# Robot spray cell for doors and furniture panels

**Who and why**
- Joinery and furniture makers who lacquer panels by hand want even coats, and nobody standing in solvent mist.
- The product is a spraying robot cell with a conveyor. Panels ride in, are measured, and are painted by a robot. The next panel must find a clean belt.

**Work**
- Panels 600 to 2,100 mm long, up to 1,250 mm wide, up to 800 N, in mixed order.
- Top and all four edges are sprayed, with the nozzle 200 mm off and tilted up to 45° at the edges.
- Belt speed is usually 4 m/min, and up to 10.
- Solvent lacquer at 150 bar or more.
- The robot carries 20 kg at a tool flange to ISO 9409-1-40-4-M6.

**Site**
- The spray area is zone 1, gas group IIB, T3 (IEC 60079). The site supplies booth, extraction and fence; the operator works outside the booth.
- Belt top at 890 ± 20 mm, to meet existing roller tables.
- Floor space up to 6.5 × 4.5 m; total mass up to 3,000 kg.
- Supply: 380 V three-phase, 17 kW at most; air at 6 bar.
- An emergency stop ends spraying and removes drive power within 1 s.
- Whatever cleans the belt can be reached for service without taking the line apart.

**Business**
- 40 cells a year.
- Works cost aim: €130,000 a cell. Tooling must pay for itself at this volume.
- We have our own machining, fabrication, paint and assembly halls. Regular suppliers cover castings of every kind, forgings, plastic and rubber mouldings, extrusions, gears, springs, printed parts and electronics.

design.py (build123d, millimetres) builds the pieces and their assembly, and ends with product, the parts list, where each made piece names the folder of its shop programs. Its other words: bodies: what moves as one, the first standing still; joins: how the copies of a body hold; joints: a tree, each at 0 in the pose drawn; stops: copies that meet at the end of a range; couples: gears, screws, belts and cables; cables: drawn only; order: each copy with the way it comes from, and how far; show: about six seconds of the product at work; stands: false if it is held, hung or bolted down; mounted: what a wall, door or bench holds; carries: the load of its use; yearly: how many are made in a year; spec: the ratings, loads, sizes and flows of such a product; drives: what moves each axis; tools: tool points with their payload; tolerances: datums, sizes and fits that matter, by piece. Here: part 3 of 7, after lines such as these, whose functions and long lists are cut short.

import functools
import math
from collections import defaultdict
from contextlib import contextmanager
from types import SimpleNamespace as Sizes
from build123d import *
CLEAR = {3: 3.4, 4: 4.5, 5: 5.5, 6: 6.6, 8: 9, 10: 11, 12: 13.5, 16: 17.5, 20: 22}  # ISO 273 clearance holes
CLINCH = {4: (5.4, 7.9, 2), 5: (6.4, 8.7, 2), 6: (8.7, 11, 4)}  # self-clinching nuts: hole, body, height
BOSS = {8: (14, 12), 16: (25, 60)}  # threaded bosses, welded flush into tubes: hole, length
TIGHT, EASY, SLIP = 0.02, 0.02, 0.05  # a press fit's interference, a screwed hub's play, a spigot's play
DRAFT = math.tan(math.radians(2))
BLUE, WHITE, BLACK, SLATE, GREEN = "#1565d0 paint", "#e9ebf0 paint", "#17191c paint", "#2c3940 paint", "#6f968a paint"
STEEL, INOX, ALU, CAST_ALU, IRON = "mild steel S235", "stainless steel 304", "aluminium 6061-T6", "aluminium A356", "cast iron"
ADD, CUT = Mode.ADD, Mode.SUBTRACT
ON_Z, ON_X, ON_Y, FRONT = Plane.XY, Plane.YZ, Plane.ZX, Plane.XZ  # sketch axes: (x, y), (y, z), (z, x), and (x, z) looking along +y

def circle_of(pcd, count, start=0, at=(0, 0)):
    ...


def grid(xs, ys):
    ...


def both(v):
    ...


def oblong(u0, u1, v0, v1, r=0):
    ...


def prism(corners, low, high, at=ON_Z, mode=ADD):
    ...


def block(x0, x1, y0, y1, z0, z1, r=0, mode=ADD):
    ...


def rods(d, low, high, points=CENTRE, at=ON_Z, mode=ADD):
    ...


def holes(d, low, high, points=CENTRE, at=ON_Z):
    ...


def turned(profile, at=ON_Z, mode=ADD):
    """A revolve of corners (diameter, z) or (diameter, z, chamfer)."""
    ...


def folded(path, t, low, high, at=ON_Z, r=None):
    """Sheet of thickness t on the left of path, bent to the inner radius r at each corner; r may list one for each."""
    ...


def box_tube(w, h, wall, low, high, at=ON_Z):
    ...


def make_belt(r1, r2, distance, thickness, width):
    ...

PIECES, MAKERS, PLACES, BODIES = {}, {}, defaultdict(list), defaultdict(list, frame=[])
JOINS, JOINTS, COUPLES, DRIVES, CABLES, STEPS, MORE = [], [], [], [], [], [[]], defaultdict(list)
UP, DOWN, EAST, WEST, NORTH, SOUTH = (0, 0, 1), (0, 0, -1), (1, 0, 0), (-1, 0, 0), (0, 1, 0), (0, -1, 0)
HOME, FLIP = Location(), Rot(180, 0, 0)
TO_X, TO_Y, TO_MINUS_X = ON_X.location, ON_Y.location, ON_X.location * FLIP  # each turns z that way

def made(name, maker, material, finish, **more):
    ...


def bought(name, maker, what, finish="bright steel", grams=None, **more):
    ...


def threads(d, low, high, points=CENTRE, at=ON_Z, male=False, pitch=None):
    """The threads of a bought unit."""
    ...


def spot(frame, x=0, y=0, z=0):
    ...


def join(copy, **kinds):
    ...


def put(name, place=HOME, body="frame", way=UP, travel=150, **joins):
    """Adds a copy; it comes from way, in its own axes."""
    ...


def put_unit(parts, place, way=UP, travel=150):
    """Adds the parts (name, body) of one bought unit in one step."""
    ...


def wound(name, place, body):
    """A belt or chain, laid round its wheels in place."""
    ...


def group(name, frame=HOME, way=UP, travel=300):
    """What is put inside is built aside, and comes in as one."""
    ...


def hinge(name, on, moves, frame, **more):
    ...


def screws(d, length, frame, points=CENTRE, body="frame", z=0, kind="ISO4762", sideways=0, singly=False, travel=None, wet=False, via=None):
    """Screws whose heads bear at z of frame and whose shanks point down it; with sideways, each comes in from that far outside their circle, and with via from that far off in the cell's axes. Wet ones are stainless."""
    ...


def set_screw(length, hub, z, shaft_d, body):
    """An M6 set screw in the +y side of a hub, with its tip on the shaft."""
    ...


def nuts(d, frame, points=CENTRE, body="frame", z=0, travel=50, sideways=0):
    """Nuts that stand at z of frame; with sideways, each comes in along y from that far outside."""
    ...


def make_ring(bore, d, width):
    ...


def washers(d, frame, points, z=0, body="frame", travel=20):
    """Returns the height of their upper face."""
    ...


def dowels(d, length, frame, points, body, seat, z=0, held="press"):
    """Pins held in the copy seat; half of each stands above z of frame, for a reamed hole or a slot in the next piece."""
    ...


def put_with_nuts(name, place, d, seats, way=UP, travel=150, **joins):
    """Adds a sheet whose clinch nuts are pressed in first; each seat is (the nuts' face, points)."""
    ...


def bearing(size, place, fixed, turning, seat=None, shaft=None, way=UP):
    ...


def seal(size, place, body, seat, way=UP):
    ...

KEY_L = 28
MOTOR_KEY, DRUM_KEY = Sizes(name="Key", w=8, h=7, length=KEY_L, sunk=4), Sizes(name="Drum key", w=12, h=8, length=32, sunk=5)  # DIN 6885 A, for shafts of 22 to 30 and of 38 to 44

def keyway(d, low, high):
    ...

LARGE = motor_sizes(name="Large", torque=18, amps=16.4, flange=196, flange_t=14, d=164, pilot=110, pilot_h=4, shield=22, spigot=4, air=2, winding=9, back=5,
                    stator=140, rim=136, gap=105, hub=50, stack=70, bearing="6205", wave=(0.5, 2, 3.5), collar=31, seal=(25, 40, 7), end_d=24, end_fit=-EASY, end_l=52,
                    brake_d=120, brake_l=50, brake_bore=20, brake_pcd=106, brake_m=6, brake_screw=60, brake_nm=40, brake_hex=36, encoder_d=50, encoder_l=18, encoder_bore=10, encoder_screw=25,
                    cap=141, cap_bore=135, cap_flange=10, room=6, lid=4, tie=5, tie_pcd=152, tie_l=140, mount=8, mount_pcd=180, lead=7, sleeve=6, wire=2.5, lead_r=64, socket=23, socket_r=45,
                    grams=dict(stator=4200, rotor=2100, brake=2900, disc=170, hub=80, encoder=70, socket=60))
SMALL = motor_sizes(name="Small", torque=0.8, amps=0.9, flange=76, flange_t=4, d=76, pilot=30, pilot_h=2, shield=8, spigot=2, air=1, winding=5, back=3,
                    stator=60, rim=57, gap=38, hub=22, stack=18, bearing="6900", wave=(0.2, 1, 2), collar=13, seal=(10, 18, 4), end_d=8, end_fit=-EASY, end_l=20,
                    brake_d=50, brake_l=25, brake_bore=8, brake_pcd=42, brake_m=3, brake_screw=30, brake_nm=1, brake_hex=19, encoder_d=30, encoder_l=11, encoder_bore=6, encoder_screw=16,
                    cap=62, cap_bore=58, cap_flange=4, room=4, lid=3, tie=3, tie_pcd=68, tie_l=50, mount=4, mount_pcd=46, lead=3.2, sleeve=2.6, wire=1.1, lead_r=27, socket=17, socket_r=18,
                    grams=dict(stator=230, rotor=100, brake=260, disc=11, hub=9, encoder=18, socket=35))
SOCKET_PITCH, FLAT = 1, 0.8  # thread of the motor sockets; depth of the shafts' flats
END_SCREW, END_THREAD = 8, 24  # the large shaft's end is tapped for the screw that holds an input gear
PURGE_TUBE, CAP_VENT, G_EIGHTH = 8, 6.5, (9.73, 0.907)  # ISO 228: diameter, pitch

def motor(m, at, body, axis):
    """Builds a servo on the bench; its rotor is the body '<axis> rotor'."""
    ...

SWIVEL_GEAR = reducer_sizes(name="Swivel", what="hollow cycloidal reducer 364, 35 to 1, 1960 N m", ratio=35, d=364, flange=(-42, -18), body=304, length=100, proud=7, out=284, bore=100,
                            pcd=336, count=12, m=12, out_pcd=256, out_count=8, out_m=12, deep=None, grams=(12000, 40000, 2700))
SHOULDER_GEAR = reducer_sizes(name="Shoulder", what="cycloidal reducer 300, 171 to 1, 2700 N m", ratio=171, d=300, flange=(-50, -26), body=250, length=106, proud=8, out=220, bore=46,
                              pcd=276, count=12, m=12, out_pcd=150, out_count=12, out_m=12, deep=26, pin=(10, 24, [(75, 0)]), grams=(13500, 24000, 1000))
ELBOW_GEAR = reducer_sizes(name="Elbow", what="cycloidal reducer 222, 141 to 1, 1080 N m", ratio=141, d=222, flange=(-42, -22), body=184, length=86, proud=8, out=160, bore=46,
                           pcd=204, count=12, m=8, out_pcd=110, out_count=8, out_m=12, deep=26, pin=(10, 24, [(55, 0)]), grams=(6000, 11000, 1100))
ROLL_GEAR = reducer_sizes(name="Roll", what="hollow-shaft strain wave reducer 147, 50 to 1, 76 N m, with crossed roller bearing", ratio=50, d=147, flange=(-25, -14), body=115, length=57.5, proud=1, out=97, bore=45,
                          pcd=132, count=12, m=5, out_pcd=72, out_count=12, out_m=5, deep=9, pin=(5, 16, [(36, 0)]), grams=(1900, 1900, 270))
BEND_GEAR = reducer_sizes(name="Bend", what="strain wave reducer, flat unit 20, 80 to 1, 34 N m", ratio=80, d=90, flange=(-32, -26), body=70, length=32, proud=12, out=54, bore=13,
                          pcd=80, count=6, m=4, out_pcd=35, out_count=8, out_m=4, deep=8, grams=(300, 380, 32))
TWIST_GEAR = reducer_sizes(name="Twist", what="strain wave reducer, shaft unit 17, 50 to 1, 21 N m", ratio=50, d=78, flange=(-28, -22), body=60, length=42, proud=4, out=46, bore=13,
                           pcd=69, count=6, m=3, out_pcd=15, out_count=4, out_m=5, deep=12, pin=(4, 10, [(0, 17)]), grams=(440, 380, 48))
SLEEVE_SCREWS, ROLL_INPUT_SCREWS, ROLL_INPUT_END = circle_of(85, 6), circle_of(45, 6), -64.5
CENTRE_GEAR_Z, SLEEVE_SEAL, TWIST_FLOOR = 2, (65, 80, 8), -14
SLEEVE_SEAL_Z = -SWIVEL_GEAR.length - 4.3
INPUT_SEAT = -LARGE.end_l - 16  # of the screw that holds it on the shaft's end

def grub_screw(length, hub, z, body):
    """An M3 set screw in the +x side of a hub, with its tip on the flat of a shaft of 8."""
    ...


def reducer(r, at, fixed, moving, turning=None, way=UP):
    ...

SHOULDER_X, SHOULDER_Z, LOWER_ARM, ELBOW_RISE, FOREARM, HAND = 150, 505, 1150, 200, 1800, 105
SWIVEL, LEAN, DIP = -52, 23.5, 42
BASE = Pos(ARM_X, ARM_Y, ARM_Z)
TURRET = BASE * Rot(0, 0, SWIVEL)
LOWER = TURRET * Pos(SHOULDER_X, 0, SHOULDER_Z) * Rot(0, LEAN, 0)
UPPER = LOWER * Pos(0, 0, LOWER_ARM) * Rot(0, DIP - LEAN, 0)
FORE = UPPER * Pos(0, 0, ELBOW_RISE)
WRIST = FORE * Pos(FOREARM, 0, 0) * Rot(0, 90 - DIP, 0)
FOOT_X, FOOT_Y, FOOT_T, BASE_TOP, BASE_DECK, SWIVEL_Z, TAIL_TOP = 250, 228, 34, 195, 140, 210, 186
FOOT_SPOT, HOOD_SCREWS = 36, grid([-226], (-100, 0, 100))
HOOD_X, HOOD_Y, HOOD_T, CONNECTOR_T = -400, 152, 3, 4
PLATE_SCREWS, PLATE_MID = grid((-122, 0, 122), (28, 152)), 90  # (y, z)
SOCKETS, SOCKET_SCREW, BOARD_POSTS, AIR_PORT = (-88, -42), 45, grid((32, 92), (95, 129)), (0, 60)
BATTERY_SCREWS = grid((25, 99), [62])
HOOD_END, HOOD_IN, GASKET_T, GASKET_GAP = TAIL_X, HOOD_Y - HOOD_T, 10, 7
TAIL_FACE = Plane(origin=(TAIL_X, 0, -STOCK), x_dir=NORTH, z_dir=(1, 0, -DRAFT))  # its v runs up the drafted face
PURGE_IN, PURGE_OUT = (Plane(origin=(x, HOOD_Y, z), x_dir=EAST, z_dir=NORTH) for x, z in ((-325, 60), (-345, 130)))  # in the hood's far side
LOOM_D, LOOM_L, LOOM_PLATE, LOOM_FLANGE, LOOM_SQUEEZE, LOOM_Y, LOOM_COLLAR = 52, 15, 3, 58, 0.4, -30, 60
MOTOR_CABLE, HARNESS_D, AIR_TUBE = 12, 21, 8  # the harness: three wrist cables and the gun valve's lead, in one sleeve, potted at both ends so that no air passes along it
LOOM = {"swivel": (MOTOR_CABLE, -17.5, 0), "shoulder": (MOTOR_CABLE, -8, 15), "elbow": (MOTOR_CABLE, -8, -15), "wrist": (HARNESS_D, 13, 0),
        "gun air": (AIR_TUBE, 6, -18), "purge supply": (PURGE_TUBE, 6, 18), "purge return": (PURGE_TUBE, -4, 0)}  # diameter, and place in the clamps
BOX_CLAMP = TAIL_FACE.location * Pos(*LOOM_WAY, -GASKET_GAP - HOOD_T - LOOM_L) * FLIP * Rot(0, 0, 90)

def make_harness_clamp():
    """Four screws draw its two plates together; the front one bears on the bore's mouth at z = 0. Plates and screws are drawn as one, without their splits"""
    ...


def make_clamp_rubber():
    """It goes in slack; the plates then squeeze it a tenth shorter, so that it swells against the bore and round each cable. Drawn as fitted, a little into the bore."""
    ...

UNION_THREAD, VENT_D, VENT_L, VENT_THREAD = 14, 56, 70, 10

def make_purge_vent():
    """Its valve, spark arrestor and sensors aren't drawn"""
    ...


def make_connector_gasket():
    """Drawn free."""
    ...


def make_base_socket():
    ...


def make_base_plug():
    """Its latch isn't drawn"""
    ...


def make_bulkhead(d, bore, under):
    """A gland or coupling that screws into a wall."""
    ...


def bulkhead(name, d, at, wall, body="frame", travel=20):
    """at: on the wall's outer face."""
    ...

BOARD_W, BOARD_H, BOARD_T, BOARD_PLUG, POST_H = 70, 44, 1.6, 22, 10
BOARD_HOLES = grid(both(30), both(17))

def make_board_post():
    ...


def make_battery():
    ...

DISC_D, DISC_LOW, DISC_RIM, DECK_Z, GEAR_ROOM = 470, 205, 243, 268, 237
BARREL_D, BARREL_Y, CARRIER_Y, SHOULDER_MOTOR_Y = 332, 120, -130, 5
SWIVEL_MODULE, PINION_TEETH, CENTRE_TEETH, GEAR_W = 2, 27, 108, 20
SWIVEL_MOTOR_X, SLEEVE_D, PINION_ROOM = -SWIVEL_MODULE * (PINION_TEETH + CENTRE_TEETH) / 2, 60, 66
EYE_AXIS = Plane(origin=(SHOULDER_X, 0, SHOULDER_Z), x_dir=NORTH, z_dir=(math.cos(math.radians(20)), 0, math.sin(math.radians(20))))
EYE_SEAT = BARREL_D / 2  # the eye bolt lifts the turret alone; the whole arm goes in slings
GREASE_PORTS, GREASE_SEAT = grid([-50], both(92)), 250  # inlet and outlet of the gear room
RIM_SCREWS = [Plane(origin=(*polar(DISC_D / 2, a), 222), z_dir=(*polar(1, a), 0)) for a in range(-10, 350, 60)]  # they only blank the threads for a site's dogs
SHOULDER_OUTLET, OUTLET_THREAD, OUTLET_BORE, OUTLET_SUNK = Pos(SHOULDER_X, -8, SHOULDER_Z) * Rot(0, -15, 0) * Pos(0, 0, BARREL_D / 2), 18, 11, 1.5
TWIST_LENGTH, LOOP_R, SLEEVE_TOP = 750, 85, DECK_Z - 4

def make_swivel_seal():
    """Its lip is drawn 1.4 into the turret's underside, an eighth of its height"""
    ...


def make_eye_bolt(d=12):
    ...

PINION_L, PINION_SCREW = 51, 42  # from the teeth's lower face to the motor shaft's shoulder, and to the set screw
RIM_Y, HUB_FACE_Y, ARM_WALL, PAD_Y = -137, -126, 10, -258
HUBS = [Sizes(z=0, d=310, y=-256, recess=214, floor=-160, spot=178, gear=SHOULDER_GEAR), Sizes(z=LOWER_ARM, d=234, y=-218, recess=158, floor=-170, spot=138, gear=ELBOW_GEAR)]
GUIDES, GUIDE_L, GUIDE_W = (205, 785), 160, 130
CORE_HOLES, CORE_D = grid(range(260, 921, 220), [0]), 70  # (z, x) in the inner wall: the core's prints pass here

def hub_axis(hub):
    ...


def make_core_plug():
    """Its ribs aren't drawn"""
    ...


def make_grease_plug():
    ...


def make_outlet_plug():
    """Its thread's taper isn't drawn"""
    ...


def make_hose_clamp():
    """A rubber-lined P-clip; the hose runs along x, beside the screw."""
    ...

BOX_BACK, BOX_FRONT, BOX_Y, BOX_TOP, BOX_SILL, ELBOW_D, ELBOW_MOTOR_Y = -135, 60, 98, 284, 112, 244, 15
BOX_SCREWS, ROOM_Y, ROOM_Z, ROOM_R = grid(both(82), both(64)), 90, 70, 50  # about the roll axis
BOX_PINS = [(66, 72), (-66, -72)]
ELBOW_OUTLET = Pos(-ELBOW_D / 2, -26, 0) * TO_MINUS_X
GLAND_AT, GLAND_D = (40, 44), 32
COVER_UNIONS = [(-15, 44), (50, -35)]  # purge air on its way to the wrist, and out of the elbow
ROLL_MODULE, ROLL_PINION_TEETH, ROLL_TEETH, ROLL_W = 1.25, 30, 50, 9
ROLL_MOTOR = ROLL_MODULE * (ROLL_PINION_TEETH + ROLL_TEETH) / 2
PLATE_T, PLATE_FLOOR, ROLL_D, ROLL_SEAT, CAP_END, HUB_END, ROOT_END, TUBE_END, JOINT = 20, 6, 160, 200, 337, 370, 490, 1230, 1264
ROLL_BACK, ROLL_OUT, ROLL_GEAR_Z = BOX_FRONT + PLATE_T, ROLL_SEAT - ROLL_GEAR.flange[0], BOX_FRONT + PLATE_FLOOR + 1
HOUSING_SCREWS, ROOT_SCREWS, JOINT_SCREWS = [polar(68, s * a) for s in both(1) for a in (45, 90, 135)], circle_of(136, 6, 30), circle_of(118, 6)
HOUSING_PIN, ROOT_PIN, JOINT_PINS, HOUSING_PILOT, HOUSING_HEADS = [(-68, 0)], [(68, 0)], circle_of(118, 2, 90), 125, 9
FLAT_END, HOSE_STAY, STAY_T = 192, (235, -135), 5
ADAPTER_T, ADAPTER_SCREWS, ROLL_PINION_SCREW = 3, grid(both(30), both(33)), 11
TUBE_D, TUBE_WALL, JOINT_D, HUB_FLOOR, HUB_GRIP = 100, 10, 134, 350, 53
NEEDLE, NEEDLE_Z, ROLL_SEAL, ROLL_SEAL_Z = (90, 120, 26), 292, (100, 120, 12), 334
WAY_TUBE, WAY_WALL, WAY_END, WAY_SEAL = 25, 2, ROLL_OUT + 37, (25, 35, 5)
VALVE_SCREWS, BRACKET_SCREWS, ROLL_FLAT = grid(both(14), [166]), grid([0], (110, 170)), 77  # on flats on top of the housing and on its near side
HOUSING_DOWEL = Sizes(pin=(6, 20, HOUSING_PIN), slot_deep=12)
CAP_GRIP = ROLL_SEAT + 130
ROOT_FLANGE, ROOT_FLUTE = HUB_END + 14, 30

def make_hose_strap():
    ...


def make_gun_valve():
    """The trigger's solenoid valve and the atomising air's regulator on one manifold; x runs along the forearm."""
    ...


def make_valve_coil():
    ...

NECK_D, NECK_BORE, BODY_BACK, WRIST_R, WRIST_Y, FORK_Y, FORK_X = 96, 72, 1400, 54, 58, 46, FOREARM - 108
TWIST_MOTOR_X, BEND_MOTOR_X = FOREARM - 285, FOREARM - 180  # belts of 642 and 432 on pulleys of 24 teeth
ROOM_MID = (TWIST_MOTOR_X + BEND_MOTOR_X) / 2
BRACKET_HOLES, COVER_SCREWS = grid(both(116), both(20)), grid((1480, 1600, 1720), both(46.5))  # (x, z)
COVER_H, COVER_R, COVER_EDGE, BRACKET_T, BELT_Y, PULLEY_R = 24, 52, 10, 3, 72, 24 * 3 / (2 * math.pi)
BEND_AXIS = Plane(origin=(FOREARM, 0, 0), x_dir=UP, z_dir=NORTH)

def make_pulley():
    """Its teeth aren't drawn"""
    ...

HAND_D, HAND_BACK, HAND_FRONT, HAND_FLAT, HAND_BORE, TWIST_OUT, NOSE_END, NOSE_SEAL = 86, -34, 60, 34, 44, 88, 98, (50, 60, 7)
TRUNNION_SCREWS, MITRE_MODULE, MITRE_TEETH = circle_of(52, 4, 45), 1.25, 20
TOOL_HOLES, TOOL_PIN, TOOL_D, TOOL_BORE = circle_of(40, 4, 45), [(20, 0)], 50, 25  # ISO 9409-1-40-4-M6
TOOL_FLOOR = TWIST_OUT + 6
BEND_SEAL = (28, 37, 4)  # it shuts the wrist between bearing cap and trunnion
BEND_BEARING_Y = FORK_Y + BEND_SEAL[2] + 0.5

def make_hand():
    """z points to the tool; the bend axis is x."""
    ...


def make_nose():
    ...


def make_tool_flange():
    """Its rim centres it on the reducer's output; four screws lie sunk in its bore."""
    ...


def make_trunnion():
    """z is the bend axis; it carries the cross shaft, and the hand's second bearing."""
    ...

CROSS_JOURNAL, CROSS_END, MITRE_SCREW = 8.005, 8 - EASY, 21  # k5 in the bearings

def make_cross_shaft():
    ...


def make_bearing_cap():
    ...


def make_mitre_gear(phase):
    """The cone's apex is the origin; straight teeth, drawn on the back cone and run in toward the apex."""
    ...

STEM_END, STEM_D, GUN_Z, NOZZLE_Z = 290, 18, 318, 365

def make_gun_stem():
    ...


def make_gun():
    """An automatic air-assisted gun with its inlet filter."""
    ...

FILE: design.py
made("Hand", make_hand, ALU, BLUE)
made("Nose", make_nose, ALU, BLUE)
made("Tool flange", make_tool_flange, "steel C45", "bright steel")
made("Trunnion", make_trunnion, "steel C45", "bright steel")
made("Cross shaft", make_cross_shaft, "steel C45", "bright steel")
made("Bearing cap", make_bearing_cap, ALU, "aluminium")
made("Gun stem", make_gun_stem, INOX, "stainless steel")
for name, maker in (("Base socket", make_base_socket), ("Base plug", make_base_plug)):
    bought(name, maker, "heavy-duty rectangular socket and plug, keyed and latched, 40 poles, 400 V 40 A, Ex eb, airtight, with a locking screw", "grey aluminium", 260)
bought("Connector gasket", make_connector_gasket, "self-adhesive sealing strip 12 x 10, closed-cell EPDM foam", "black foam", material="foam")
bought("Core plug", make_core_plug, f"blanking plug for a hole of {CORE_D}, NBR", "black rubber", material="rubber NBR")
NEEDLE_NAME = "needle roller bearing with inner ring NKI 90/26, {} x {} x {}, clearance C2".format(*NEEDLE)
bought("Needle bearing outer", functools.partial(make_ring, ROLL_SEAL[0] + 0.06, *NEEDLE[1:]), NEEDLE_NAME, grams=480, material="bearing steel 100Cr6")
bought("Needle bearing inner", functools.partial(make_ring, NEEDLE[0], ROLL_SEAL[0], NEEDLE[2]), NEEDLE_NAME, material="bearing steel 100Cr6")
bought("Hose strap", make_hose_strap, "hook-and-loop hose strap 10 wide", "black fabric", material="fabric")
bought("Air coupling", lambda: make_bulkhead(16, 8, 10), "bulkhead air coupling 3/8, M16 x 1.5", "nickel", 45, material="brass", threads=threads(16, 0, -10, male=True, pitch=1.5))
bought("Harness gland", lambda: make_bulkhead(GLAND_D, HARNESS_D + 1, 8), f"cable gland M{GLAND_D} x 1.5, Ex eb, IP68", "black plastic", 30, threads=threads(GLAND_D, 0, -8, male=True, pitch=1.5))

LOOM_CLAMP = f"split press-ring cable clamp and seal for a bore of {LOOM_D}, airtight, with strain relief for {len(LOOM)} cables"
bought("Harness clamp", make_harness_clamp, LOOM_CLAMP, "stainless steel", material=INOX)
bought("Harness clamp rubber", make_clamp_rubber, LOOM_CLAMP, "black rubber", material="rubber NBR")
bought("Purge union", lambda: make_bulkhead(16, PURGE_TUBE, UNION_THREAD), f"push-in bulkhead union M16 x 1.5 with O-ring, for tubes of {PURGE_TUBE}", "nickel", material="brass",
       threads=threads(16, 0, -UNION_THREAD, male=True, pitch=1.5))
bought("Purge vent", make_purge_vent, "purge outlet valve M25 x 1.5 with O-ring, spark arrestor and Ex ia sensors of pressure and flow, opens at 10 mbar", "aluminium", 350, material="aluminium",
       threads=threads(25, 0, -VENT_THREAD, male=True, pitch=1.5))
bought("Board post", make_board_post, "hexagon standoff M3 x 10, male and female", "brass", material="brass", threads=threads(3, 0, -5, male=True) + threads(3, POST_H, 3))
bought("Encoder battery", make_battery, "lithium thionyl primary pack 3.6 V 5 Ah with plug, Ex ia, potted with a current limiter of 22 ohms", "black plastic", 60)
bought("Swivel seal", make_swivel_seal, "face lip seal 372 x 390, NBR profile, vulcanised endless", "black rubber", material="rubber NBR")
bought("Eye bolt", make_eye_bolt, "eye bolt DIN 580 M12", "blackened steel", material="steel", threads=threads(12, 0, -20.4, male=True))
bought("Grease plug", make_grease_plug, "screw plug DIN 908 M16 x 1.5", "zinc steel", material="steel", threads=threads(16, 0, -12, male=True, pitch=1.5))
bought("Outlet plug", make_outlet_plug, "taper pipe plug DIN 906 M16 x 1.5", "zinc steel", material="steel", threads=threads(16, 0, -10, male=True, pitch=1.5))
bought("Hose clamp", make_hose_clamp, "rubber-lined P-clip 36", "zinc steel", 30)
GUN_VALVE = "3/2 solenoid valve 24 V 3 W with regulator and gauge, coil and lead potted, Ex mb IIB T4"
bought("Gun valve", make_gun_valve, GUN_VALVE, "aluminium", 520)
bought("Gun valve coil", make_valve_coil, GUN_VALVE, "black plastic", 110)
bought("Pulley", make_pulley, "timing pulley HTD 3M, 24 teeth, 6 mm belt, D-bore 8", "aluminium", 14, material="aluminium", threads=threads(3, PULLEY_R - 0.5, 4 - FLAT, at=ON_X))
for name, x in (("Bend belt", BEND_MOTOR_X), ("Twist belt", TWIST_MOTOR_X)):
    bought(name, functools.partial(make_belt, PULLEY_R - 0.4, PULLEY_R - 0.4, FOREARM - x, 1.4, 6), f"timing belt HTD 3M, 6 wide, endless, {2 * (FOREARM - x) + 72} long", "black rubber", material="rubber", flexible=True)
for name, phase in (("Driving mitre gear", 0), ("Driven mitre gear", 0.5)):
    bought(name, functools.partial(make_mitre_gear, phase), f"{name.lower()}, module 1.25, 20 teeth, hardened, D-bore 8", "blackened steel", 28, material="steel C45",
           threads=threads(3, 9, 4 - FLAT, [(0, MITRE_SCREW)], ON_X))
bought("Spray gun", make_gun, "automatic air-assisted airless spray gun, 200 bar, with inlet filter", "stainless steel", 950, material=INOX, threads=threads(6, 22, 6, [(0, STEM_END + 10)], ON_X))


def unit_couple(follows, drive, ratio, first, second):
    COUPLES.append({"follows": follows, "drive": drive, "ratio": ratio, "between": [first, second], "unit": True})


def drive(joint, servo, rated, peak, speed, **more):
    DRIVES.append({"joint": joint, "by": servo.by, "rated": rated, "peak": peak, "speed": speed, "brake": True, **more})


def hose_clamp(at, wall, body):
    put("Hose clamp", at, body, travel=30)
    screws(5, 10 if wall < 3 else 12, at, body=body, z=2)
    nuts(5, at * FLIP, body=body, z=wall)


def harness_clamp(at, body, seat, travel):
    _, rubber = put_unit([("Harness clamp", body), ("Harness clamp rubber", body)], at, travel=travel)
    join(rubber, clamp=seat)


def assemble_base():
    """Base, connector box, swivel reducer, turret and swivel motor."""
    r, at = SWIVEL_GEAR, BASE * Pos(0, 0, SWIVEL_Z)
    base = put("Base", BASE)
    with group("connector box", travel=220):  # MIG-welded tight, and dressed
        tray = put_with_nuts("Connector tray", BASE, 5, [(TO_X * Pos(0, 0, HOOD_X + HOOD_T), PLATE_SCREWS)])
        hood = put("Connector hood", BASE, travel=220, weld=tray)
        face = BASE * TAIL_FACE.location * Pos(0, 0, -GASKET_GAP)
        with group("connector front", BASE, EAST, 80):
            front = put("Connector front", face * Pos(0, 0, -HOOD_T))
            seat = put("Connector collar", BASE * BOX_CLAMP, travel=20, weld=front)
        join(front, weld=[tray, hood])
        put("Connector gasket", face, way=(0, DRAFT, 1), travel=80, glue=front)
        for name, d, port in (("Purge union", 16, PURGE_IN), ("Purge vent", 25, PURGE_OUT)):
            bulkhead(name, d, BASE * port.location, HOOD_T)
            STEPS[-1][-1] = {"put": STEPS[-1][-1]["put"], "path": [[0, -100, 0], [0, 0, PLATE_MID - port.origin.Z], [-150, 0, 0]]}  # the nut comes through the box's back
        harness_clamp(BASE * BOX_CLAMP, "frame", seat, 170)
    screws(5, 12, BASE, HOOD_SCREWS, z=TAIL_TOP + HOOD_T)
    inside, outside = BASE * TO_X * Pos(0, 0, HOOD_X), BASE * TO_X * Pos(0, 0, HOOD_X - CONNECTOR_T) * Rot(0, 180, 0)
    with group("connector plate", BASE, WEST, 80):
        put("Connector plate", BASE)
        for y in SOCKETS:
            put_unit([("Base socket", "frame"), ("Base plug", "frame")], outside * Pos(-y, PLATE_MID), travel=40)
            screws(4, 10, outside * Pos(-y, PLATE_MID), grid([0], both(SOCKET_SCREW)), z=5)
        bulkhead("Air coupling", 16, outside * Pos(*AIR_PORT), CONNECTOR_T)
        for y, z in BOARD_POSTS:
            put("Board post", inside * Pos(y, z), travel=10)
        board = inside * Pos(62, 112, POST_H)
        put("Battery board", board, travel=30)
        screws(3, 6, board, BOARD_HOLES, z=BOARD_T)
        put("Encoder battery", inside * Pos(62, 62), travel=30)
        screws(4, 6, inside, BATTERY_SCREWS, z=2)
    screws(5, 10, outside, PLATE_SCREWS)
    _, output, sleeve = put_unit([("Swivel reducer case", "frame"), ("Swivel reducer output", "turret"), ("Swivel reducer input", "centre gear")], at)
    PLACES["Swivel reducer output"][0] = TURRET * Pos(0, 0, SWIVEL_Z)
    PLACES["Swivel reducer input"][0] = gear_at = TURRET * Pos(0, 0, SWIVEL_Z)
    screws(r.m, 45, at, r.bolts, z=r.flange[1])
    seal(SLEEVE_SEAL, gear_at * Pos(0, 0, SLEEVE_SEAL_Z), "centre gear", sleeve, DOWN)
    gear = put("Centre gear", gear_at * Pos(0, 0, CENTRE_GEAR_Z), "centre gear")
    screws(6, 25, gear_at, SLEEVE_SCREWS, "centre gear", GEAR_W - 5)
    put("Swivel seal", BASE, travel=60, glue=base)
    with group("turret", travel=250):
        turret = put("Turret", TURRET, "turret")
        harness_clamp(TURRET * Pos(0, 0, SLEEVE_TOP), "turret", put("Cable sleeve", TURRET, "turret", DOWN, 60, glue=turret), 40)
    screws(r.out_m, 120, gear_at * FLIP, r.out_bolts, "turret", r.length)
    for point in GREASE_PORTS:
        put("Grease plug", TURRET * Pos(*point, GREASE_SEAT), "turret", travel=20)
    for rim in RIM_SCREWS:
        screws(12, 16, TURRET * rim.location, body="turret")
    put("Eye bolt", TURRET * EYE_AXIS.location * Pos(0, 0, EYE_SEAT), "turret", travel=30)
    at = TURRET * Pos(SWIVEL_MOTOR_X, 0, DECK_Z) * Rot(0, 0, 180)
    with group("swivel motor", travel=120):
        servo = motor(LARGE, at, "turret", "swivel")
        pinion_at = at * Pos(0, 0, SWIVEL_Z + CENTRE_GEAR_Z - DECK_Z)
        pinion = put("Swivel pinion", pinion_at, servo.body, DOWN, 60, glue=servo.shaft)  # slid over the key by hand, with retaining compound
        set_screw(10, pinion_at, PINION_SCREW, LARGE.end_d + LARGE.end_fit, servo.body)
    screws(LARGE.mount, 30, at, LARGE.mounts, "turret", LARGE.flange_t)
    hinge("swivel", "frame", "turret", BASE * Pos(0, 0, SWIVEL_Z - 50), range=[-180 - SWIVEL, 180 - SWIVEL])
    hinge("centre gear", "turret", "centre gear", gear_at)
    unit_couple("centre gear", "swivel", -r.ratio, sleeve, output)
    COUPLES.append({"follows": servo.body, "drive": "centre gear", "ratio": -CENTRE_TEETH / PINION_TEETH, "between": [pinion, gear]})
    drive("swivel", servo, 1960, 4900, 180)
    return servo, board


def cycloidal_drive(r, axis, frame, body, other, motor_y):
    """A reducer from the near side of a barrel, and its motor from the far side."""
    at = frame * TO_Y * Pos(0, 0, CARRIER_Y) * FLIP
    _, output = reducer(r, at, body, other)
    screws(r.m, {12: 45, 8: 35}[r.m], at, r.bolts, body, r.flange[1])
    at = frame * TO_Y * Pos(0, 0, motor_y)
    with group(f"{axis} motor", at, UP, 250):
        servo = motor(LARGE, at, body, axis)
        pinion = put(f"{r.name} reducer input", at, servo.body, DOWN, 60)
        screws(END_SCREW, 35, at * FLIP, body=servo.body, z=-INPUT_SEAT, travel=100)
    screws(LARGE.mount, 30, at, LARGE.mounts, body, LARGE.flange_t)
    unit_couple(servo.body, axis, r.ratio * (-1 if axis == "shoulder" else 1), pinion, output)
    PLACES[f"{r.name} reducer output"][0] = face = LOWER * Pos(0, 0, HUBS[axis == "elbow"].z) * TO_Y * Pos(0, 0, CARRIER_Y) * FLIP
    dowels(*r.pin[:2], face, r.pin[2], other, output)
    return servo


def hub_screws(hub, length):
    """Class 12.9 on hardened washers, drawn up to 60 kN each."""
    at = LOWER * hub_axis(hub).location * Pos(0, 0, hub.floor) * FLIP
    screws(hub.gear.out_m, length, at, hub.gear.out_bolts, "lower arm", washers(hub.gear.out_m, at, hub.gear.out_bolts, body="lower arm"))
    put("Grease plug", at, "lower arm", travel=20)


def assemble_roll(elbow):
    """The roll drive, built on its plate; then its motor, from behind."""
    r, at = ROLL_GEAR, FORE * TO_X
    out, gear_at, plate_at = (at * Pos(0, 0, z) for z in (ROLL_OUT, ROLL_GEAR_Z, BOX_FRONT))
    dowels(8, 24, plate_at, BOX_PINS, "elbow", elbow)
    with group("roll drive", at, UP, 150):
        plate = put("Roll plate", plate_at, "elbow")
        seal(WAY_SEAL, plate_at * Pos(0, 0, PLATE_FLOOR - WAY_SEAL[2]), "elbow", plate)
        dowels(*HOUSING_DOWEL.pin[:2], at, HOUSING_PIN, "elbow", plate, ROLL_BACK)
        put("Roll housing", at, "elbow", travel=50)
        screws(8, 30, plate_at * FLIP, HOUSING_SCREWS, "elbow", -HOUSING_HEADS)
        with group("roll reducer", at, UP, 200):
            _, output, wave = reducer(r, out, "elbow", "forearm", "roll input")
            gear = put("Roll gear", gear_at, "roll input", DOWN)
            screws(4, 50, out * FLIP, ROLL_INPUT_SCREWS, "roll input", 44.5 - ROLL_INPUT_END)
            dowels(*r.pin[:2], out, r.pin[2], "forearm", output, held="glue")  # slid in by hand, with retaining compound: no force goes through the crossed roller bearing
        with group("roll cap", at, UP, 60):
            cap = put("Roll cap", at, "elbow")
            put("Needle bearing outer", at * Pos(0, 0, NEEDLE_Z), "elbow", travel=60, glue=cap)
            seal(ROLL_SEAL, at * Pos(0, 0, ROLL_SEAL_Z) * FLIP, "elbow", cap, DOWN)
        screws(5, 140, at, r.bolts, "elbow", CAP_GRIP)
        with group("roll hub", at, UP, 290):
            hub = put("Roll hub", at, "forearm")
            put("Needle bearing inner", at * Pos(0, 0, NEEDLE_Z), "forearm", DOWN, 110, glue=hub)
            put("Roll tube", at, "forearm", DOWN, 50, glue=hub)
            dowels(6, 20, at, ROOT_PIN, "forearm", hub, HUB_END)
        screws(5, 60, at, r.out_bolts, "forearm", ROLL_OUT + HUB_GRIP, travel=160)
    screws(10, 40, at, BOX_SCREWS, "elbow", ROLL_BACK)
    adapter = at * Pos(ROLL_MOTOR, 0, BOX_FRONT - ADAPTER_T)
    motor_at = adapter * Rot(0, 180, 0) * Rot(0, 0, 90)
    with group("roll motor", motor_at, UP, 240):
        servo = motor(SMALL, motor_at, "elbow", "roll")
        put("Roll adapter", adapter, "elbow", travel=30)
        screws(4, 10, adapter, SMALL.mounts, "elbow", ADAPTER_T, "ISO10642")
        pinion_at = motor_at * Pos(0, 0, -ADAPTER_T - PLATE_FLOOR - ROLL_W - 0.5)
        pinion = put("Roll pinion", pinion_at, servo.body, DOWN, 30)
        grub_screw(6, pinion_at, ROLL_PINION_SCREW, servo.body)
    screws(4, 8, adapter * FLIP, ADAPTER_SCREWS, "elbow", travel=210)
    hinge("roll", "elbow", "forearm", out * Pos(0, 0, -20), range=[-190, 190])
    hinge("roll input", "elbow", "roll input", out * Pos(0, 0, -30))
    unit_couple("roll input", "roll", -r.ratio, wave, output)
    COUPLES.append({"follows": servo.body, "drive": "roll input", "ratio": ROLL_TEETH / ROLL_PINION_TEETH, "between": [pinion, gear]})
    drive("roll", servo, 46, 130, 400)
    return servo.plug


def put_pulley(at, body):
    wheel = put("Pulley", at, body, travel=30)
    grub_screw(6, at, 0, body)
    return wheel


def wrist_motor(axis, side, x, pulley):
    """A motor on its bracket, with its pulley and belt; side is the sign of y."""
    bracket = FORE * Pos(ROOM_MID, side * WRIST_Y, 0) * Rot(90, 0, 0) * Rot(0, 90 + 90 * side, 0)
    at = bracket * Pos(BEND_MOTOR_X - ROOM_MID, 0, 0) * Rot(0, 180, 0) * Rot(0, 0, 90 - 90 * side)  # both plugs point to the elbow
    with group(f"{axis} motor", bracket, UP, 130):
        servo = motor(SMALL, at, "forearm", axis)
        put("Motor bracket", bracket, "forearm", travel=30)
        screws(4, 10, at * FLIP, SMALL.mounts, "forearm", BRACKET_T)
        wheel = put_pulley(at * FLIP * Pos(0, 0, BELT_Y - WRIST_Y), servo.body)
    screws(4, 10, bracket, BRACKET_HOLES, "forearm", BRACKET_T)
    belt = wound(f"{axis.title()} belt", FORE * Pos(x, side * BELT_Y, 0) * Rot(90, 0, 0), "forearm")
    COUPLES.append({"follows": servo.body, "drive": "bend input" if side < 0 else "cross shaft", "between": [wheel, pulley], "belt": belt})
    return servo


def assemble_wrist():
    tool, across = WRIST * TO_X, WRIST * TO_X * TO_X  # z toward the tool; z along the bend axis
    fixed = FORE * BEND_AXIS.location
    put("Wrist housing", FORE, "forearm")
    put("Hand", tool, "hand")
    out = fixed * Pos(0, 0, 2 - HAND_FLAT)
    _, output, bend_wave = reducer(BEND_GEAR, out, "forearm", "hand", "bend input", DOWN)
    PLACES["Bend reducer output"][0] = across * Pos(0, 0, 2 - HAND_FLAT)
    screws(4, 16, fixed * FLIP, BEND_GEAR.bolts, "forearm", WRIST_Y + 6)
    screws(4, 12, across, BEND_GEAR.out_bolts, "hand", -26)
    with group("twist reducer", tool, UP, 80):
        _, twist_output, twist_wave = reducer(TWIST_GEAR, tool * Pos(0, 0, TWIST_OUT), "hand", "flange", "twist input")
        driven = put("Driven mitre gear", tool, "twist input", DOWN, 30)
        grub_screw(5, tool, MITRE_SCREW, "twist input")
    with group("nose", tool, UP, 50):
        nose = put("Nose", tool, "hand")
        seal(NOSE_SEAL, tool * Pos(0, 0, NOSE_END - 1.5) * FLIP, "hand", nose)
    screws(3, 25, tool, TWIST_GEAR.bolts, "hand", HAND_FRONT + 18)
    dowels(*TWIST_GEAR.pin[:2], tool, TWIST_GEAR.pin[2], "flange", twist_output, TWIST_OUT)
    flange = put("Tool flange", tool, "flange", travel=30)
    screws(5, 16, tool, TWIST_GEAR.out_bolts, "flange", TOOL_FLOOR)
    unit_couple("twist input", "twist", -TWIST_GEAR.ratio, twist_wave, twist_output)
    with group("trunnion", across, UP, 80):
        trunnion = put("Trunnion", across, "hand")
        _, ring = bearing("688", across * Pos(0, 0, 28), "hand", "cross shaft", trunnion)
        shaft = put("Cross shaft", across, "cross shaft", press=ring)
        bearing("688", across * Pos(0, 0, 53), "hand", "cross shaft", trunnion, shaft)
        driving = put("Driving mitre gear", across, "cross shaft", DOWN, 30)
        grub_screw(5, across, MITRE_SCREW, "cross shaft")
    screws(3, 12, across, TRUNNION_SCREWS, "hand", 40)
    with group("bearing cap", fixed, UP, 50):  # bearing and seal are pressed into the cap, which then slides onto the trunnion, with retaining compound
        cap = put("Bearing cap", fixed, "forearm")
        _, inner = bearing("6805", across * Pos(0, 0, BEND_BEARING_Y), "forearm", "hand", cap, way=DOWN)
        seal(BEND_SEAL, fixed * Pos(0, 0, FORK_Y), "forearm", cap, DOWN)
    join(inner, glue=trunnion)
    screws(4, 16, fixed, BEND_GEAR.bolts, "forearm", WRIST_Y + 6)
    bend = wrist_motor("bend", -1, BEND_MOTOR_X, put_pulley(fixed * FLIP * Pos(0, 0, BELT_Y), "bend input"))
    twist = wrist_motor("twist", 1, TWIST_MOTOR_X, put_pulley(across * Pos(0, 0, BELT_Y), "cross shaft"))
    for side in both(1):
        at = FORE * Pos(0, side * WRIST_Y, 0) * Rot(-side * 90, 0, 0)
        put("Wrist cover", at, "forearm", travel=40)
        screws(4, 20, at, COVER_SCREWS, "forearm", 12)
    hinge("bend", "forearm", "hand", fixed, range=[-140 - (90 - DIP), 140 - (90 - DIP)])
    hinge("bend input", "forearm", "bend input", out * Pos(0, 0, -20))
    hinge("twist", "hand", "flange", tool * Pos(0, 0, TWIST_OUT - 15), range=[-360, 360])
    hinge("twist input", "hand", "twist input", tool * Pos(0, 0, TWIST_OUT - 25))
    hinge("cross shaft", "hand", "cross shaft", across * Pos(0, 0, 43))
    unit_couple("bend input", "bend", -BEND_GEAR.ratio, bend_wave, output)
    COUPLES.append({"follows": "cross shaft", "drive": "twist input", "ratio": -1, "between": [driving, driven]})
    drive("bend", bend, 34, 74, 400)
    drive("twist", twist, 21, 44, 600, **{"with": "bend"})
    MORE["tools"].append({"on": flange, "at": spot(tool, z=HAND), "payload_kg": 20})
    return bend.plug, twist.plug


def assemble_arm():
    plugs = Sizes()
    swivel, plugs.board = assemble_base()
    shoulder = cycloidal_drive(SHOULDER_GEAR, "shoulder", TURRET * Pos(SHOULDER_X, 0, SHOULDER_Z), "turret", "lower arm", SHOULDER_MOTOR_Y)
    with group("lower arm", LOWER, SOUTH, 100):
        arm = put("Lower arm", LOWER, "lower arm")
        for z, x in CORE_HOLES:
            put("Core plug", LOWER * TO_Y * Pos(z, x, RIM_Y), "lower arm", travel=20, press=arm)
    hub_screws(HUBS[0], 55)
    with group("elbow", UPPER, NORTH, 100):
        box = put("Elbow", UPPER, "elbow")
        elbow = cycloidal_drive(ELBOW_GEAR, "elbow", UPPER, "elbow", "lower arm", ELBOW_MOTOR_Y)
    hub_screws(HUBS[1], 65)
    for at, body in ((TURRET * SHOULDER_OUTLET, "turret"), (UPPER * ELBOW_OUTLET, "elbow")):
        put("Outlet plug", at * Pos(0, 0, -OUTLET_SUNK), body, travel=20)
    hinge("shoulder", "turret", "lower arm", LOWER * TO_Y * Pos(0, 0, -80), range=[-90 - LEAN, 135 - LEAN])
    hinge("elbow", "lower arm", "elbow", UPPER * TO_Y * Pos(0, 0, -85), range=[-206 - (DIP - LEAN), 80 - (DIP - LEAN)])
    drive("shoulder", shoulder, 2450, 6000, 178)
    drive("elbow", elbow, 1080, 2700, 178)
    plugs.swivel, plugs.shoulder, plugs.elbow, plugs.roll = swivel.plug, shoulder.plug, elbow.plug, assemble_roll(box)
    plugs.motors = swivel.at, shoulder.at, elbow.at
    at = FORE * TO_X
    back = at * Pos(0, 0, BOX_BACK) * FLIP
    with group("elbow cover", back, UP, 30):
        put("Elbow cover", back, "elbow")
        bulkhead("Harness gland", GLAND_D, back * Pos(*GLAND_AT, 3), 3, "elbow")
        for point in COVER_UNIONS:
            bulkhead("Purge union", 16, back * Pos(*point, 3), 3, "elbow")
    screws(6, 16, back, BOX_SCREWS, "elbow", 3)
    with group("forearm", at, UP, 50):  # TIG butt welds all round, fused down to the spigots and dressed smooth
        root = put("Forearm root", at, "forearm")
        tube = put("Forearm tube", at, "forearm", travel=30, weld=root)
        dowels(6, 20, at, JOINT_PINS, "forearm", put("Forearm flange", at, "forearm", travel=30, weld=tube), JOINT)
    screws(8, 30, at, ROOT_SCREWS, "forearm", ROOT_FLANGE, sideways=80)
    with group("wrist", at, UP, 50):
        plugs.bend, plugs.twist = assemble_wrist()
    screws(6, 30, at * FLIP, JOINT_SCREWS, "forearm", 14 - JOINT, sideways=80)
    join(wound("Hose strap", FORE, "forearm"), tie=tube)
    tool = WRIST * TO_X
    with group("gun stem", tool, UP, 20):
        dowels(6, 12, tool * FLIP, TOOL_PIN, "flange", put("Gun stem", tool, "flange"), -HAND)
    screws(6, 20, tool, TOOL_HOLES, "flange", HAND + 8)
    put("Spray gun", tool, "flange", travel=30)
    screws(6, 16, tool * Pos(0, 0, STEM_END + 10) * TO_X, body="flange", z=22 - SLIP / 2, kind="ISO4026")
    for z in GUIDES:
        at = LOWER * TO_Y * Pos(z, 0, PAD_Y) * FLIP
        with group(f"cable guide {z}", at, UP, 50):
            put("Cable guide", at, "lower arm")
            hose_clamp(at * Pos(0, 0, 34), 2, "lower arm")
        screws(6, 12, at, grid(both(55), both(54)), "lower arm", 2)
    at = FORE * Pos(0, 0, ROLL_FLAT)
    put_unit([("Gun valve", "elbow"), ("Gun valve coil", "elbow")], at, travel=50)
    screws(6, 20, at, [(z, x) for x, z in VALVE_SCREWS], "elbow", 10)
    with group("hose bracket", FORE, SOUTH, 40):
        put("Hose bracket", FORE, "elbow")
        hose_clamp(FORE * FRONT.location * Pos(*HOSE_STAY, ROLL_FLAT + STAY_T), STAY_T, "elbow")
    screws(6, 16, FORE * Rot(90, 0, 0), [(z, x) for x, z in BRACKET_SCREWS], "elbow", ROLL_FLAT + STAY_T)
    return plugs


# ================================================================ conveyors: x across, y along from the discharge end
WIDTH, SPRAY_L, INFEED_L, INFEED_Y = 2000, 3300, 2550, 3330
BEAM_W, BEAM_H, BEAM_Z, BEAM_MID = 45, 180, 725, 90
DRUM_Y, DRUM_Z, DRUM_D, DRUM_L, DRUM_WALL, JOURNAL, BELT_W, BELT_T = 105, BEAM_Z + BEAM_MID, 140, 1740, 5, 40, 1680, 2.5
DRUM_CORE, CROWN = 130, 1  # the steel under the lagging, and how far the lagging falls toward each end, so that the belt runs to the middle
BELT_UNDER = DRUM_Z - DRUM_D / 2 - BELT_T
UNIT_BOLTS, UNIT_FLANGE, TAKE_UP_BOLTS, TETHER = grid(both(72), [0]), 15, grid((-90, 228), [0]), 100  # UCFL208: 144 between its bolts
TAKE_UP_T, TAKE_UP_WAY = 8, 50  # the take-up's plate, and its travel to each side of a nominal belt
LEG_W, LEG_L, LEG_T, LEG_LOW, CAP_T, LEG_SCREW, SHOE_BOLTS = 80, 265, 3, 150, 8, 75, grid(both(67), [255])
PAN_PITCH, PAN_SCREW, PAN_T, PAN_DEEP, BED_START, BED_END = 388, 160, 2.5, 70, 215, 365  # the bed runs from the drive drum's bearings to the take-ups
END_SCREWS, COVER_X, HANGER_Y, HANGER_SCREW = grid((8, 37), (7, BEAM_H - 7)), 37, 150, 75
SKIRT_SCREWS = [s * y for y in (HANGER_Y - HANGER_SCREW, HANGER_Y + HANGER_SCREW, 750, 1275) for s in both(1)]
BOX_AT, BOX_L, BOX_OUT, BOX_FIXING = 230, 235, 130, 70  # the button box
WASHER_Y, BLADES, BLADE_REACH = 1000, both(250), 38  # the washer's middle line, its blades, and how far their edges lean ahead of them
BACKING_W, BACKING_H, BACKING_T, BACKING_Z = 100, 50, 6, BELT_UNDER + BELT_T  # two bars behind the return run take the push of the blades
BACKING_BARS = [y - BLADE_REACH for y in BLADES]
WASH_D, WASH_RISE = 138, 4  # between the bars the roller lifts the belt, whose tension presses it on evenly from edge to edge
WASH_Z = BELT_UNDER + WASH_RISE - WASH_D / 2
BACKING_SCREWS = grid([y - BLADE_REACH for y in (-330, -125, 125, 330)], [BEAM_Z + 9])
PORTAL_AT, PHOTOCELL_Z, WINDOW_D = 3590, 896, 9
WINDOW_Y = INFEED_L / 2 - (PORTAL_AT - INFEED_Y)

def beam_section():
    """Four slots in the outer face and one on top."""
    tee = [(-4, 0), (-4, 3), (-8, 3), (-8, 10), (8, 10), (8, 3), (4, 3), (4, 0)]  # along the face, into it
    edge = [(0, 0), (BEAM_W, 0), (BEAM_W, BEAM_H)] + [(BEAM_W / 2 - a, BEAM_H - d) for a, d in tee] + [(0, BEAM_H)]
    edge += [(d, BEAM_H - BEAM_W * (k + 0.5) - a) for k in range(4) for a, d in tee]
    return edge, [oblong(13, 42, 18, BEAM_MID - 10), oblong(13, 42, BEAM_MID + 10, BEAM_H - 13)]


def pan_places(length):
    return [BED_START + PAN_PITCH * (k + 0.5) - length / 2 for k in range((length - BED_START - BED_END) // PAN_PITCH)]


def cover_screws(length):
    return grid([COVER_X], (80 - length / 4, 0, length / 4 - 80))


def make_side_beam(length):
    """The same from either end; x points inward from the outer face."""
    (edge, rooms), end = beam_section(), length / 2
    inner = lambda ys: [(s * y, BEAM_MID) for y in ys for s in both(1)]
    with BuildPart() as p:
        prism(edge, -end, end, FRONT)
        for room in rooms:
            prism(room, -end, end, FRONT, CUT)
        holes(12, BEAM_W - 28, BEAM_W, inner(end - DRUM_Y - u for u, _ in UNIT_BOLTS), ON_X)
        holes(10, BEAM_W - 24, BEAM_W, inner(end - DRUM_Y - u for u, _ in TAKE_UP_BOLTS), ON_X)
        holes(6, BEAM_W - 20, BEAM_W, inner([end - DRUM_Y - TETHER]), ON_X)
        holes(8, BEAM_W - 20, BEAM_W, inner(y + v for y in pan_places(length) for v in both(PAN_SCREW)), ON_X)
        under = [s * (end - LEG_L / 2 + y) for y in both(LEG_SCREW) for s in both(1)] + SKIRT_SCREWS[:8 if length == SPRAY_L else 4]
        holes(8, 0, 18, grid([BEAM_W / 2], under))
        holes(5, BEAM_H - 13, BEAM_H, [(x, y + s * length / 4) for x, y in cover_screws(length) for s in both(1)])
        for s in both(1):
            holes(6, s * (end - 18), s * end, END_SCREWS, FRONT)
        if length == SPRAY_L:
            holes(6, 0, 14, inner(end - BOX_AT + y for y in both(BOX_FIXING)), ON_X)
            holes(8, BEAM_W - 22, BEAM_W, [(s * (end - WASHER_Y - y), z - BEAM_Z) for y, z in BACKING_SCREWS for s in both(1)], ON_X)
        else:
            holes(WINDOW_D, 0, BEAM_W, grid(both(WINDOW_Y), [PHOTOCELL_Z - BEAM_Z]), ON_X)
    return p.part


def make_beam_end():
    with BuildPart() as p:
        block(0, BEAM_W, 0, BEAM_H, 0, 5, 2)
        holes(CLEAR[6], 0, 5, END_SCREWS)
    return p.part


def make_edge_cover(length):
    top = BEAM_H + 1.5
    with BuildPart() as p:
        folded([(200, top - 15), (200, top), (28, top)], 1.5, 0.5 - length / 4, length / 4 - 0.5, FRONT)
        holes(CLEAR[5], BEAM_H, top, cover_screws(length))
        if length == INFEED_L:  # notches in the lip
            for y in both(WINDOW_Y - length / 4):
                block(198, 201, y - 6, y + 6, top - 16, PHOTOCELL_Z - BEAM_Z + WINDOW_D / 2, mode=CUT)
    return p.part


def make_skirt():
    half = SPRAY_L / 2 - LEG_L - 15
    with BuildPart() as p:
        folded([(40, 0), (0, 0), (0, -75)], 1.5, -half, half, FRONT)
        holes(CLEAR[8], -1.5, 0, grid([BEAM_W / 2], SKIRT_SCREWS))
    return p.part


RETURN_D = 89
RETURN_Z = BELT_UNDER - RETURN_D / 2


def make_roller_hanger():
    with BuildPart() as p:
        folded([(BEAM_W, -165), (BEAM_W, 0), (8, 0)], 3, -140, 140, FRONT)
        holes(CLEAR[8], -3, 0, grid([BEAM_W / 2], both(HANGER_SCREW)))
        prism(oblong(-5.5, 5.5, RETURN_Z - BEAM_Z - 10, RETURN_Z - BEAM_Z + 8, 5.5), BEAM_W - 3, BEAM_W, ON_X, CUT)
    return p.part


def make_spindle(d, half, tapped, points):
    with BuildPart() as p:
        rods(d, -half, half)
        for s in both(1):
            holes(tapped, s * (half - 22), s * half, points)
    return p.part


def make_shell(d, bore):
    half = DRUM_L / 2
    with BuildPart() as p:
        turned([(bore, -half), (d, -half, 1), (d, half, 1), (bore, half), (bore, half - 25), (d - 8, half - 25), (d - 8, 25 - half), (bore, 25 - half)])
    return p.part


def make_return_roller():
    """Its flanges stop a belt that wanders"""
    with BuildPart() as p:
        add(make_shell(RETURN_D, 20.2))
        for s in both(1):
            turned([(RETURN_D - 1, s * (BELT_W / 2 + 6)), (RETURN_D, s * (BELT_W / 2 + 6)), (RETURN_D + 30, s * (BELT_W / 2 + 9)), (RETURN_D + 30, s * (BELT_W / 2 + 13)), (RETURN_D - 1, s * (BELT_W / 2 + 13))])
    return p.part


BACKING_HALF = WIDTH / 2 - BEAM_W - BACKING_T


def make_spray_belt():
    """Its return run rises over the wash roller; x runs toward the tail, y upward."""
    roller, half = WASHER_Y - DRUM_Y, 2
    near, far, low = roller + BACKING_BARS[0] + BACKING_W / 2, roller + BACKING_BARS[1] - BACKING_W / 2, BELT_UNDER - DRUM_Z
    rise = [(near, low), (roller - half, low + WASH_RISE), (roller + half, low + WASH_RISE), (far, low)]
    with BuildPart() as p:
        add(make_belt(DRUM_D / 2, DRUM_D / 2, SPRAY_L - 2 * DRUM_Y, BELT_T, BELT_W))
        prism([(x, y + BELT_T) for x, y in rise], *both(BELT_W / 2))
        prism(rise, *both(BELT_W / 2), mode=CUT)
    return p.part


def make_backing_bar():
    with BuildPart() as p:
        box_tube(BACKING_W, BACKING_H, 4, -BACKING_HALF, BACKING_HALF, ON_X)
    return p.part


def make_backing_end():
    with BuildPart() as p:
        prism(oblong(-BLADE_REACH - 350, 350 - BLADE_REACH, BEAM_Z - 5, BACKING_Z + BACKING_H + 2, 5), -BACKING_T / 2, BACKING_T / 2, ON_X)
        holes(CLEAR[8], -BACKING_T, BACKING_T, BACKING_SCREWS, ON_X)
        holes(7, -BACKING_T, BACKING_T, grid(BACKING_BARS, [BACKING_Z + BACKING_H / 2]), ON_X)  # vents
    return p.part


def make_bed_pan():
    """The belt slides on it; its long flanges run from beam to beam, and are the cross members."""
    x, y, top, corner = WIDTH / 2 - BEAM_W, PAN_PITCH / 2 - 0.5, DRUM_D / 2 - 0.3, 2 * PAN_T + 0.5
    with BuildPart() as p:
        folded([(y, top - PAN_DEEP), (y, top), (-y, top), (-y, top - PAN_DEEP)], PAN_T, corner - x, x - corner, ON_X)
        folded([(x, -16), (x, top), (-x, top), (-x, -16)], PAN_T, corner - y, y - corner, FRONT)
        holes(CLEAR[8], -x, x, grid(both(PAN_SCREW), [0]), ON_X)
    return p.part


BAR_Y, BAR_W, UPPER_BAR, LOWER_BAR = 24, 40, (695, 60), (215, 80)  # the cross bars' middles and heights
BAR_HALF, TIES, TIE_SCREW = WIDTH / 2 - LEG_W, (165, 820), 40
TIE_BOSSES, GUARD_ZS = [(x + s - WIDTH / 2, 0) for x in TIES for s in both(TIE_SCREW)], (400, 610)
BAR_FACE_SCREWS = grid((800, 840), [14])  # (x, z) on the upper bar's outer face


def make_leg():
    """A lipped channel; its slots set the height."""
    half = LEG_L / 2
    with BuildPart() as p:
        folded([(LEG_W, half - 46), (LEG_W, half), (0, half), (0, -half), (LEG_W, -half), (LEG_W, 46 - half)], LEG_T, LEG_LOW, BEAM_Z - CAP_T)
        for y, z in SHOE_BOLTS:
            prism(oblong(y - 5.5, y + 5.5, z - 40, z + 90, 5.5), 0, LEG_T, ON_X, CUT)
        holes(13, LEG_W - LEG_T, LEG_W, grid(both(half - BAR_Y), (UPPER_BAR[0], LOWER_BAR[0])), ON_X)  # vents for the cross bars
        holes(CLINCH[6][0], LEG_W - LEG_T, LEG_W, grid(both(half - BAR_Y), GUARD_ZS), ON_X)  # for the chain guard
    return p.part


def make_leg_cap():
    with BuildPart() as p:
        block(0, LEG_W, -LEG_L / 2, LEG_L / 2, BEAM_Z - CAP_T, BEAM_Z, 2 * LEG_T)
        holes(CLEAR[8], BEAM_Z - CAP_T, BEAM_Z, grid([BEAM_W / 2], both(LEG_SCREW)))
    return p.part


SHOE_W, SHOE_HALF, SHOE_T, SOLE_T = LEG_W - 6, LEG_L / 2 - LEG_T - 0.5, 4, 8


def make_shoe():
    with BuildPart() as p:
        folded([(SHOE_W, SHOE_HALF), (LEG_T, SHOE_HALF), (LEG_T, -SHOE_HALF), (SHOE_W, -SHOE_HALF)], SHOE_T, SOLE_T, 400, r=5)
        holes(CLEAR[10], 0, 10, SHOE_BOLTS, ON_X)
    return p.part


def make_weld_nut():
    with BuildPart() as p:
        prism(circle_of(17 / math.cos(math.pi / 6), 6), 0, 8)
        holes(10, 0, 8)
    return p.part


def make_sole():
    with BuildPart() as p:
        block(LEG_T, SHOE_W, -SHOE_HALF, SHOE_HALF, 0, SOLE_T, 9)
        holes(CLEAR[12], 0, SOLE_T, [(LEG_W / 2 + 5, 0)])  # for a floor anchor
    return p.part


def make_upper_bar():
    with BuildPart() as p:
        box_tube(BAR_W, UPPER_BAR[1], 3, -BAR_HALF, BAR_HALF, ON_X)
        holes(5, BAR_W / 2 - 3, BAR_W / 2, BAR_FACE_SCREWS, FRONT)
    return p.part


def make_lower_bar():
    top = LOWER_BAR[1] / 2
    with BuildPart() as p:
        box_tube(BAR_W, LOWER_BAR[1], 4, -BAR_HALF, BAR_HALF, ON_X)
        holes(BOSS[8][0], top - 4, top, TIE_BOSSES)
    return p.part


CHAIN_X, MOTOR_Y, MOTOR_Z, MOTOR_FOOT, SHELF_Z, SHELF_T = 1890, 130, 415, 100, LOWER_BAR[0] + LOWER_BAR[1] / 2, 12
STUDS, FOOT_SCREWS = grid((-250, -52), (-68, 100)), grid((-170, -85), both(62))  # from the motor's sprocket
CHAIN_PITCH, MOTOR_TEETH, DRUM_TEETH, SPROCKET_SCREW = 12.7, 17, 25, -11  # ISO 606 08B


def make_motor_shelf():
    with BuildPart() as p:
        block(-275, -30, -MOTOR_Y + 8, 122, 0, SHELF_T, 10)
        holes(12, 0, SHELF_T, STUDS)
    return p.part


def make_motor_plate():
    """It rides on four studs, whose nuts tension the chain."""
    with BuildPart() as p:
        block(-270, -32, -88, 118, 0, SHELF_T, 10)
        holes(CLEAR[12], 0, SHELF_T, STUDS)
        holes(10, 0, SHELF_T, FOOT_SCREWS)
    return p.part


# The chain runs in a shut case: a plate with a floor on the leg, two halves that meet at the motor's shaft, and above them the nip guard, the drum's end,
# the first bed pan's flange and the edge cover
GUARD_T, GUARD_LOW, GUARD_FRONT, GUARD_SHAFT, GUARD_GAP = 2, 350, 48, 26, 4
GUARD_WEB, GUARD_LIP, GUARD_HIGH = CHAIN_X - WIDTH / 2 - 24, BAR_HALF - GUARD_T, UPPER_BAR[0] - UPPER_BAR[1] / 2 - GUARD_GAP
GUARD_BACK, GUARD_SCREWS = LEG_L - GUARD_FRONT, grid((BAR_Y, LEG_L - BAR_Y), GUARD_ZS)


def guard_shaft_slot():
    """The gearmotor's nose covers it, wherever the chain is set."""
    prism(oblong(MOTOR_Y - 16, MOTOR_Y + 16, MOTOR_Z - GUARD_SHAFT, MOTOR_Z + GUARD_SHAFT, 16), GUARD_WEB - GUARD_T, GUARD_WEB, ON_X, CUT)


def make_guard_plate():
    low = GUARD_LOW + 3 * GUARD_T
    with BuildPart() as p:
        prism([(10, low), (LEG_L - 10, low), (LEG_L - 10, BEAM_Z - CAP_T), (GUARD_FRONT, BEAM_Z - CAP_T), (GUARD_FRONT, GUARD_HIGH), (10, GUARD_HIGH)], GUARD_LIP, BAR_HALF, ON_X)
        folded([(GUARD_WEB + 1, GUARD_LOW), (BAR_HALF, GUARD_LOW), (BAR_HALF, low)], GUARD_T, -GUARD_BACK + 3, -GUARD_FRONT - 3, FRONT)
        holes(CLEAR[6], GUARD_LIP, BAR_HALF, GUARD_SCREWS, ON_X)
    return p.part


def make_chain_guard():
    """The front half."""
    with BuildPart() as p:
        folded([(GUARD_LIP, 10), (GUARD_LIP, GUARD_FRONT), (GUARD_WEB, GUARD_FRONT), (GUARD_WEB, MOTOR_Y - 0.5)], GUARD_T, GUARD_LOW, GUARD_HIGH)
        guard_shaft_slot()
        holes(CLEAR[6], GUARD_LIP - GUARD_T, GUARD_LIP, GUARD_SCREWS[:2], ON_X)
    return p.part


def make_guard_back():
    """The rear half; its web follows the drum, and its wing passes over the leg."""
    web, top, wing = (GUARD_WEB - GUARD_T, GUARD_WEB), DRUM_Z - GUARD_GAP, (BEAM_Z + 2, DRUM_Z - 18)
    with BuildPart() as p:
        folded([(GUARD_WEB, GUARD_FRONT), (GUARD_WEB, GUARD_BACK), (GUARD_LIP, GUARD_BACK), (GUARD_LIP, LEG_L - 10)], GUARD_T, GUARD_LOW, top)
        block(GUARD_LIP - 3 * GUARD_T, BAR_HALF, GUARD_BACK - 1, LEG_L, BEAM_Z - CAP_T, top, mode=CUT)
        block(GUARD_LIP - 3 * GUARD_T, WIDTH / 2 - BEAM_W - 2, GUARD_BACK, GUARD_BACK + GUARD_T, *wing)
        prism(oblong(0, MOTOR_Y + 0.5, GUARD_LOW, GUARD_HIGH + 1), *web, ON_X, CUT)
        prism(oblong(0, DRUM_Y, DRUM_Z - DRUM_D / 2 - GUARD_GAP, top), *web, ON_X, CUT)
        holes(DRUM_D + 2 * GUARD_GAP, *web, [(DRUM_Y, DRUM_Z)], ON_X)
        guard_shaft_slot()
        holes(CLEAR[6], GUARD_LIP - GUARD_T, GUARD_LIP, GUARD_SCREWS[2:], ON_X)
    return p.part


def make_nip_guard():
    """It stands on the upper bar, before the drum's sprocket, and turns in beside the drum's end."""
    x, top = DRUM_L / 2 + GUARD_GAP, DRUM_Z + DRUM_D / 2 + 10
    with BuildPart() as p:
        folded([(x, DRUM_Y), (x, 10), (WIDTH / 2 - BEAM_W - 2, 10)], 3, BEAM_Z, top)
        prism(oblong(DRUM_Y - 38, DRUM_Y + 10, DRUM_Z - 38, top + 10, 5), x, x + 3, ON_X, CUT)  # for the sprocket's hub
    return p.part


MOTOR_GLAND = Plane(origin=(-295, 112, 0), x_dir=EAST, z_dir=NORTH)  # in the terminal box


def make_gearmotor():
    """x runs along its shaft."""
    with BuildPart() as p:
        turned([(0, -480), (120, -480), (142, -462), (142, -385), (120, -385), (120, -215), (160, -215, 2), (160, -190), (150, -190), (150, -62, 14), (70, -62), (70, -28, 2), (25.4, -28), (25.4, -70), (0, -70)], ON_X)
        for k in range(16):  # cooling fins
            prism(oblong(55, 69, -2, 2), -385, -225, Plane(ON_X.location * Rot(0, 0, 22.5 * k)))
        block(-340, -250, 55, 112, -42, 42, 8)  # terminal box
        block(-185, -70, -42, 42, -MOTOR_FOOT, -40, 8)
        block(-188, -67, -76, 76, -MOTOR_FOOT, 14 - MOTOR_FOOT, 8)
        rods(18, 70, 88, [(-110, 0)])  # breather
        holes(CLEAR[10], -MOTOR_FOOT, 14 - MOTOR_FOOT, FOOT_SCREWS)
        holes(16, -20, 0, at=MOTOR_GLAND)
    return p.part


def make_gearmotor_shaft():
    with BuildPart() as p:
        turned([(0, -69), (25, -69), (25, 18, 0.8), (0, 18)], ON_X)
        block(-20, -20 + KEY_L, 8, 25 / 2 - MOTOR_KEY.sunk + MOTOR_KEY.h, *both(MOTOR_KEY.w / 2))
    return p.part


def sprocket_root(teeth):
    return CHAIN_PITCH / (2 * math.sin(math.pi / teeth)) - 4.25


def make_sprocket(teeth, bore):
    """Its teeth aren't drawn"""
    d = 2 * sprocket_root(teeth)
    with BuildPart() as p:
        turned([(bore, -18, 0.5), (bore + 20, -18, 1), (bore + 20, -3.6), (d, -3.6), (d, 3.6), (bore + 20, 3.6), (bore + 20, 8, 1), (bore, 8, 0.5)])
        keyway(bore, -18, 8)
        holes(6, 0, bore / 2 + 10, [(SPROCKET_SCREW, 0)], ON_Y)
    return p.part


def make_drum_tube():
    with BuildPart() as p:
        rods(DRUM_CORE, -DRUM_L / 2, DRUM_L / 2)
        holes(DRUM_CORE - 2 * DRUM_WALL, -DRUM_L / 2, DRUM_L / 2)
    return p.part
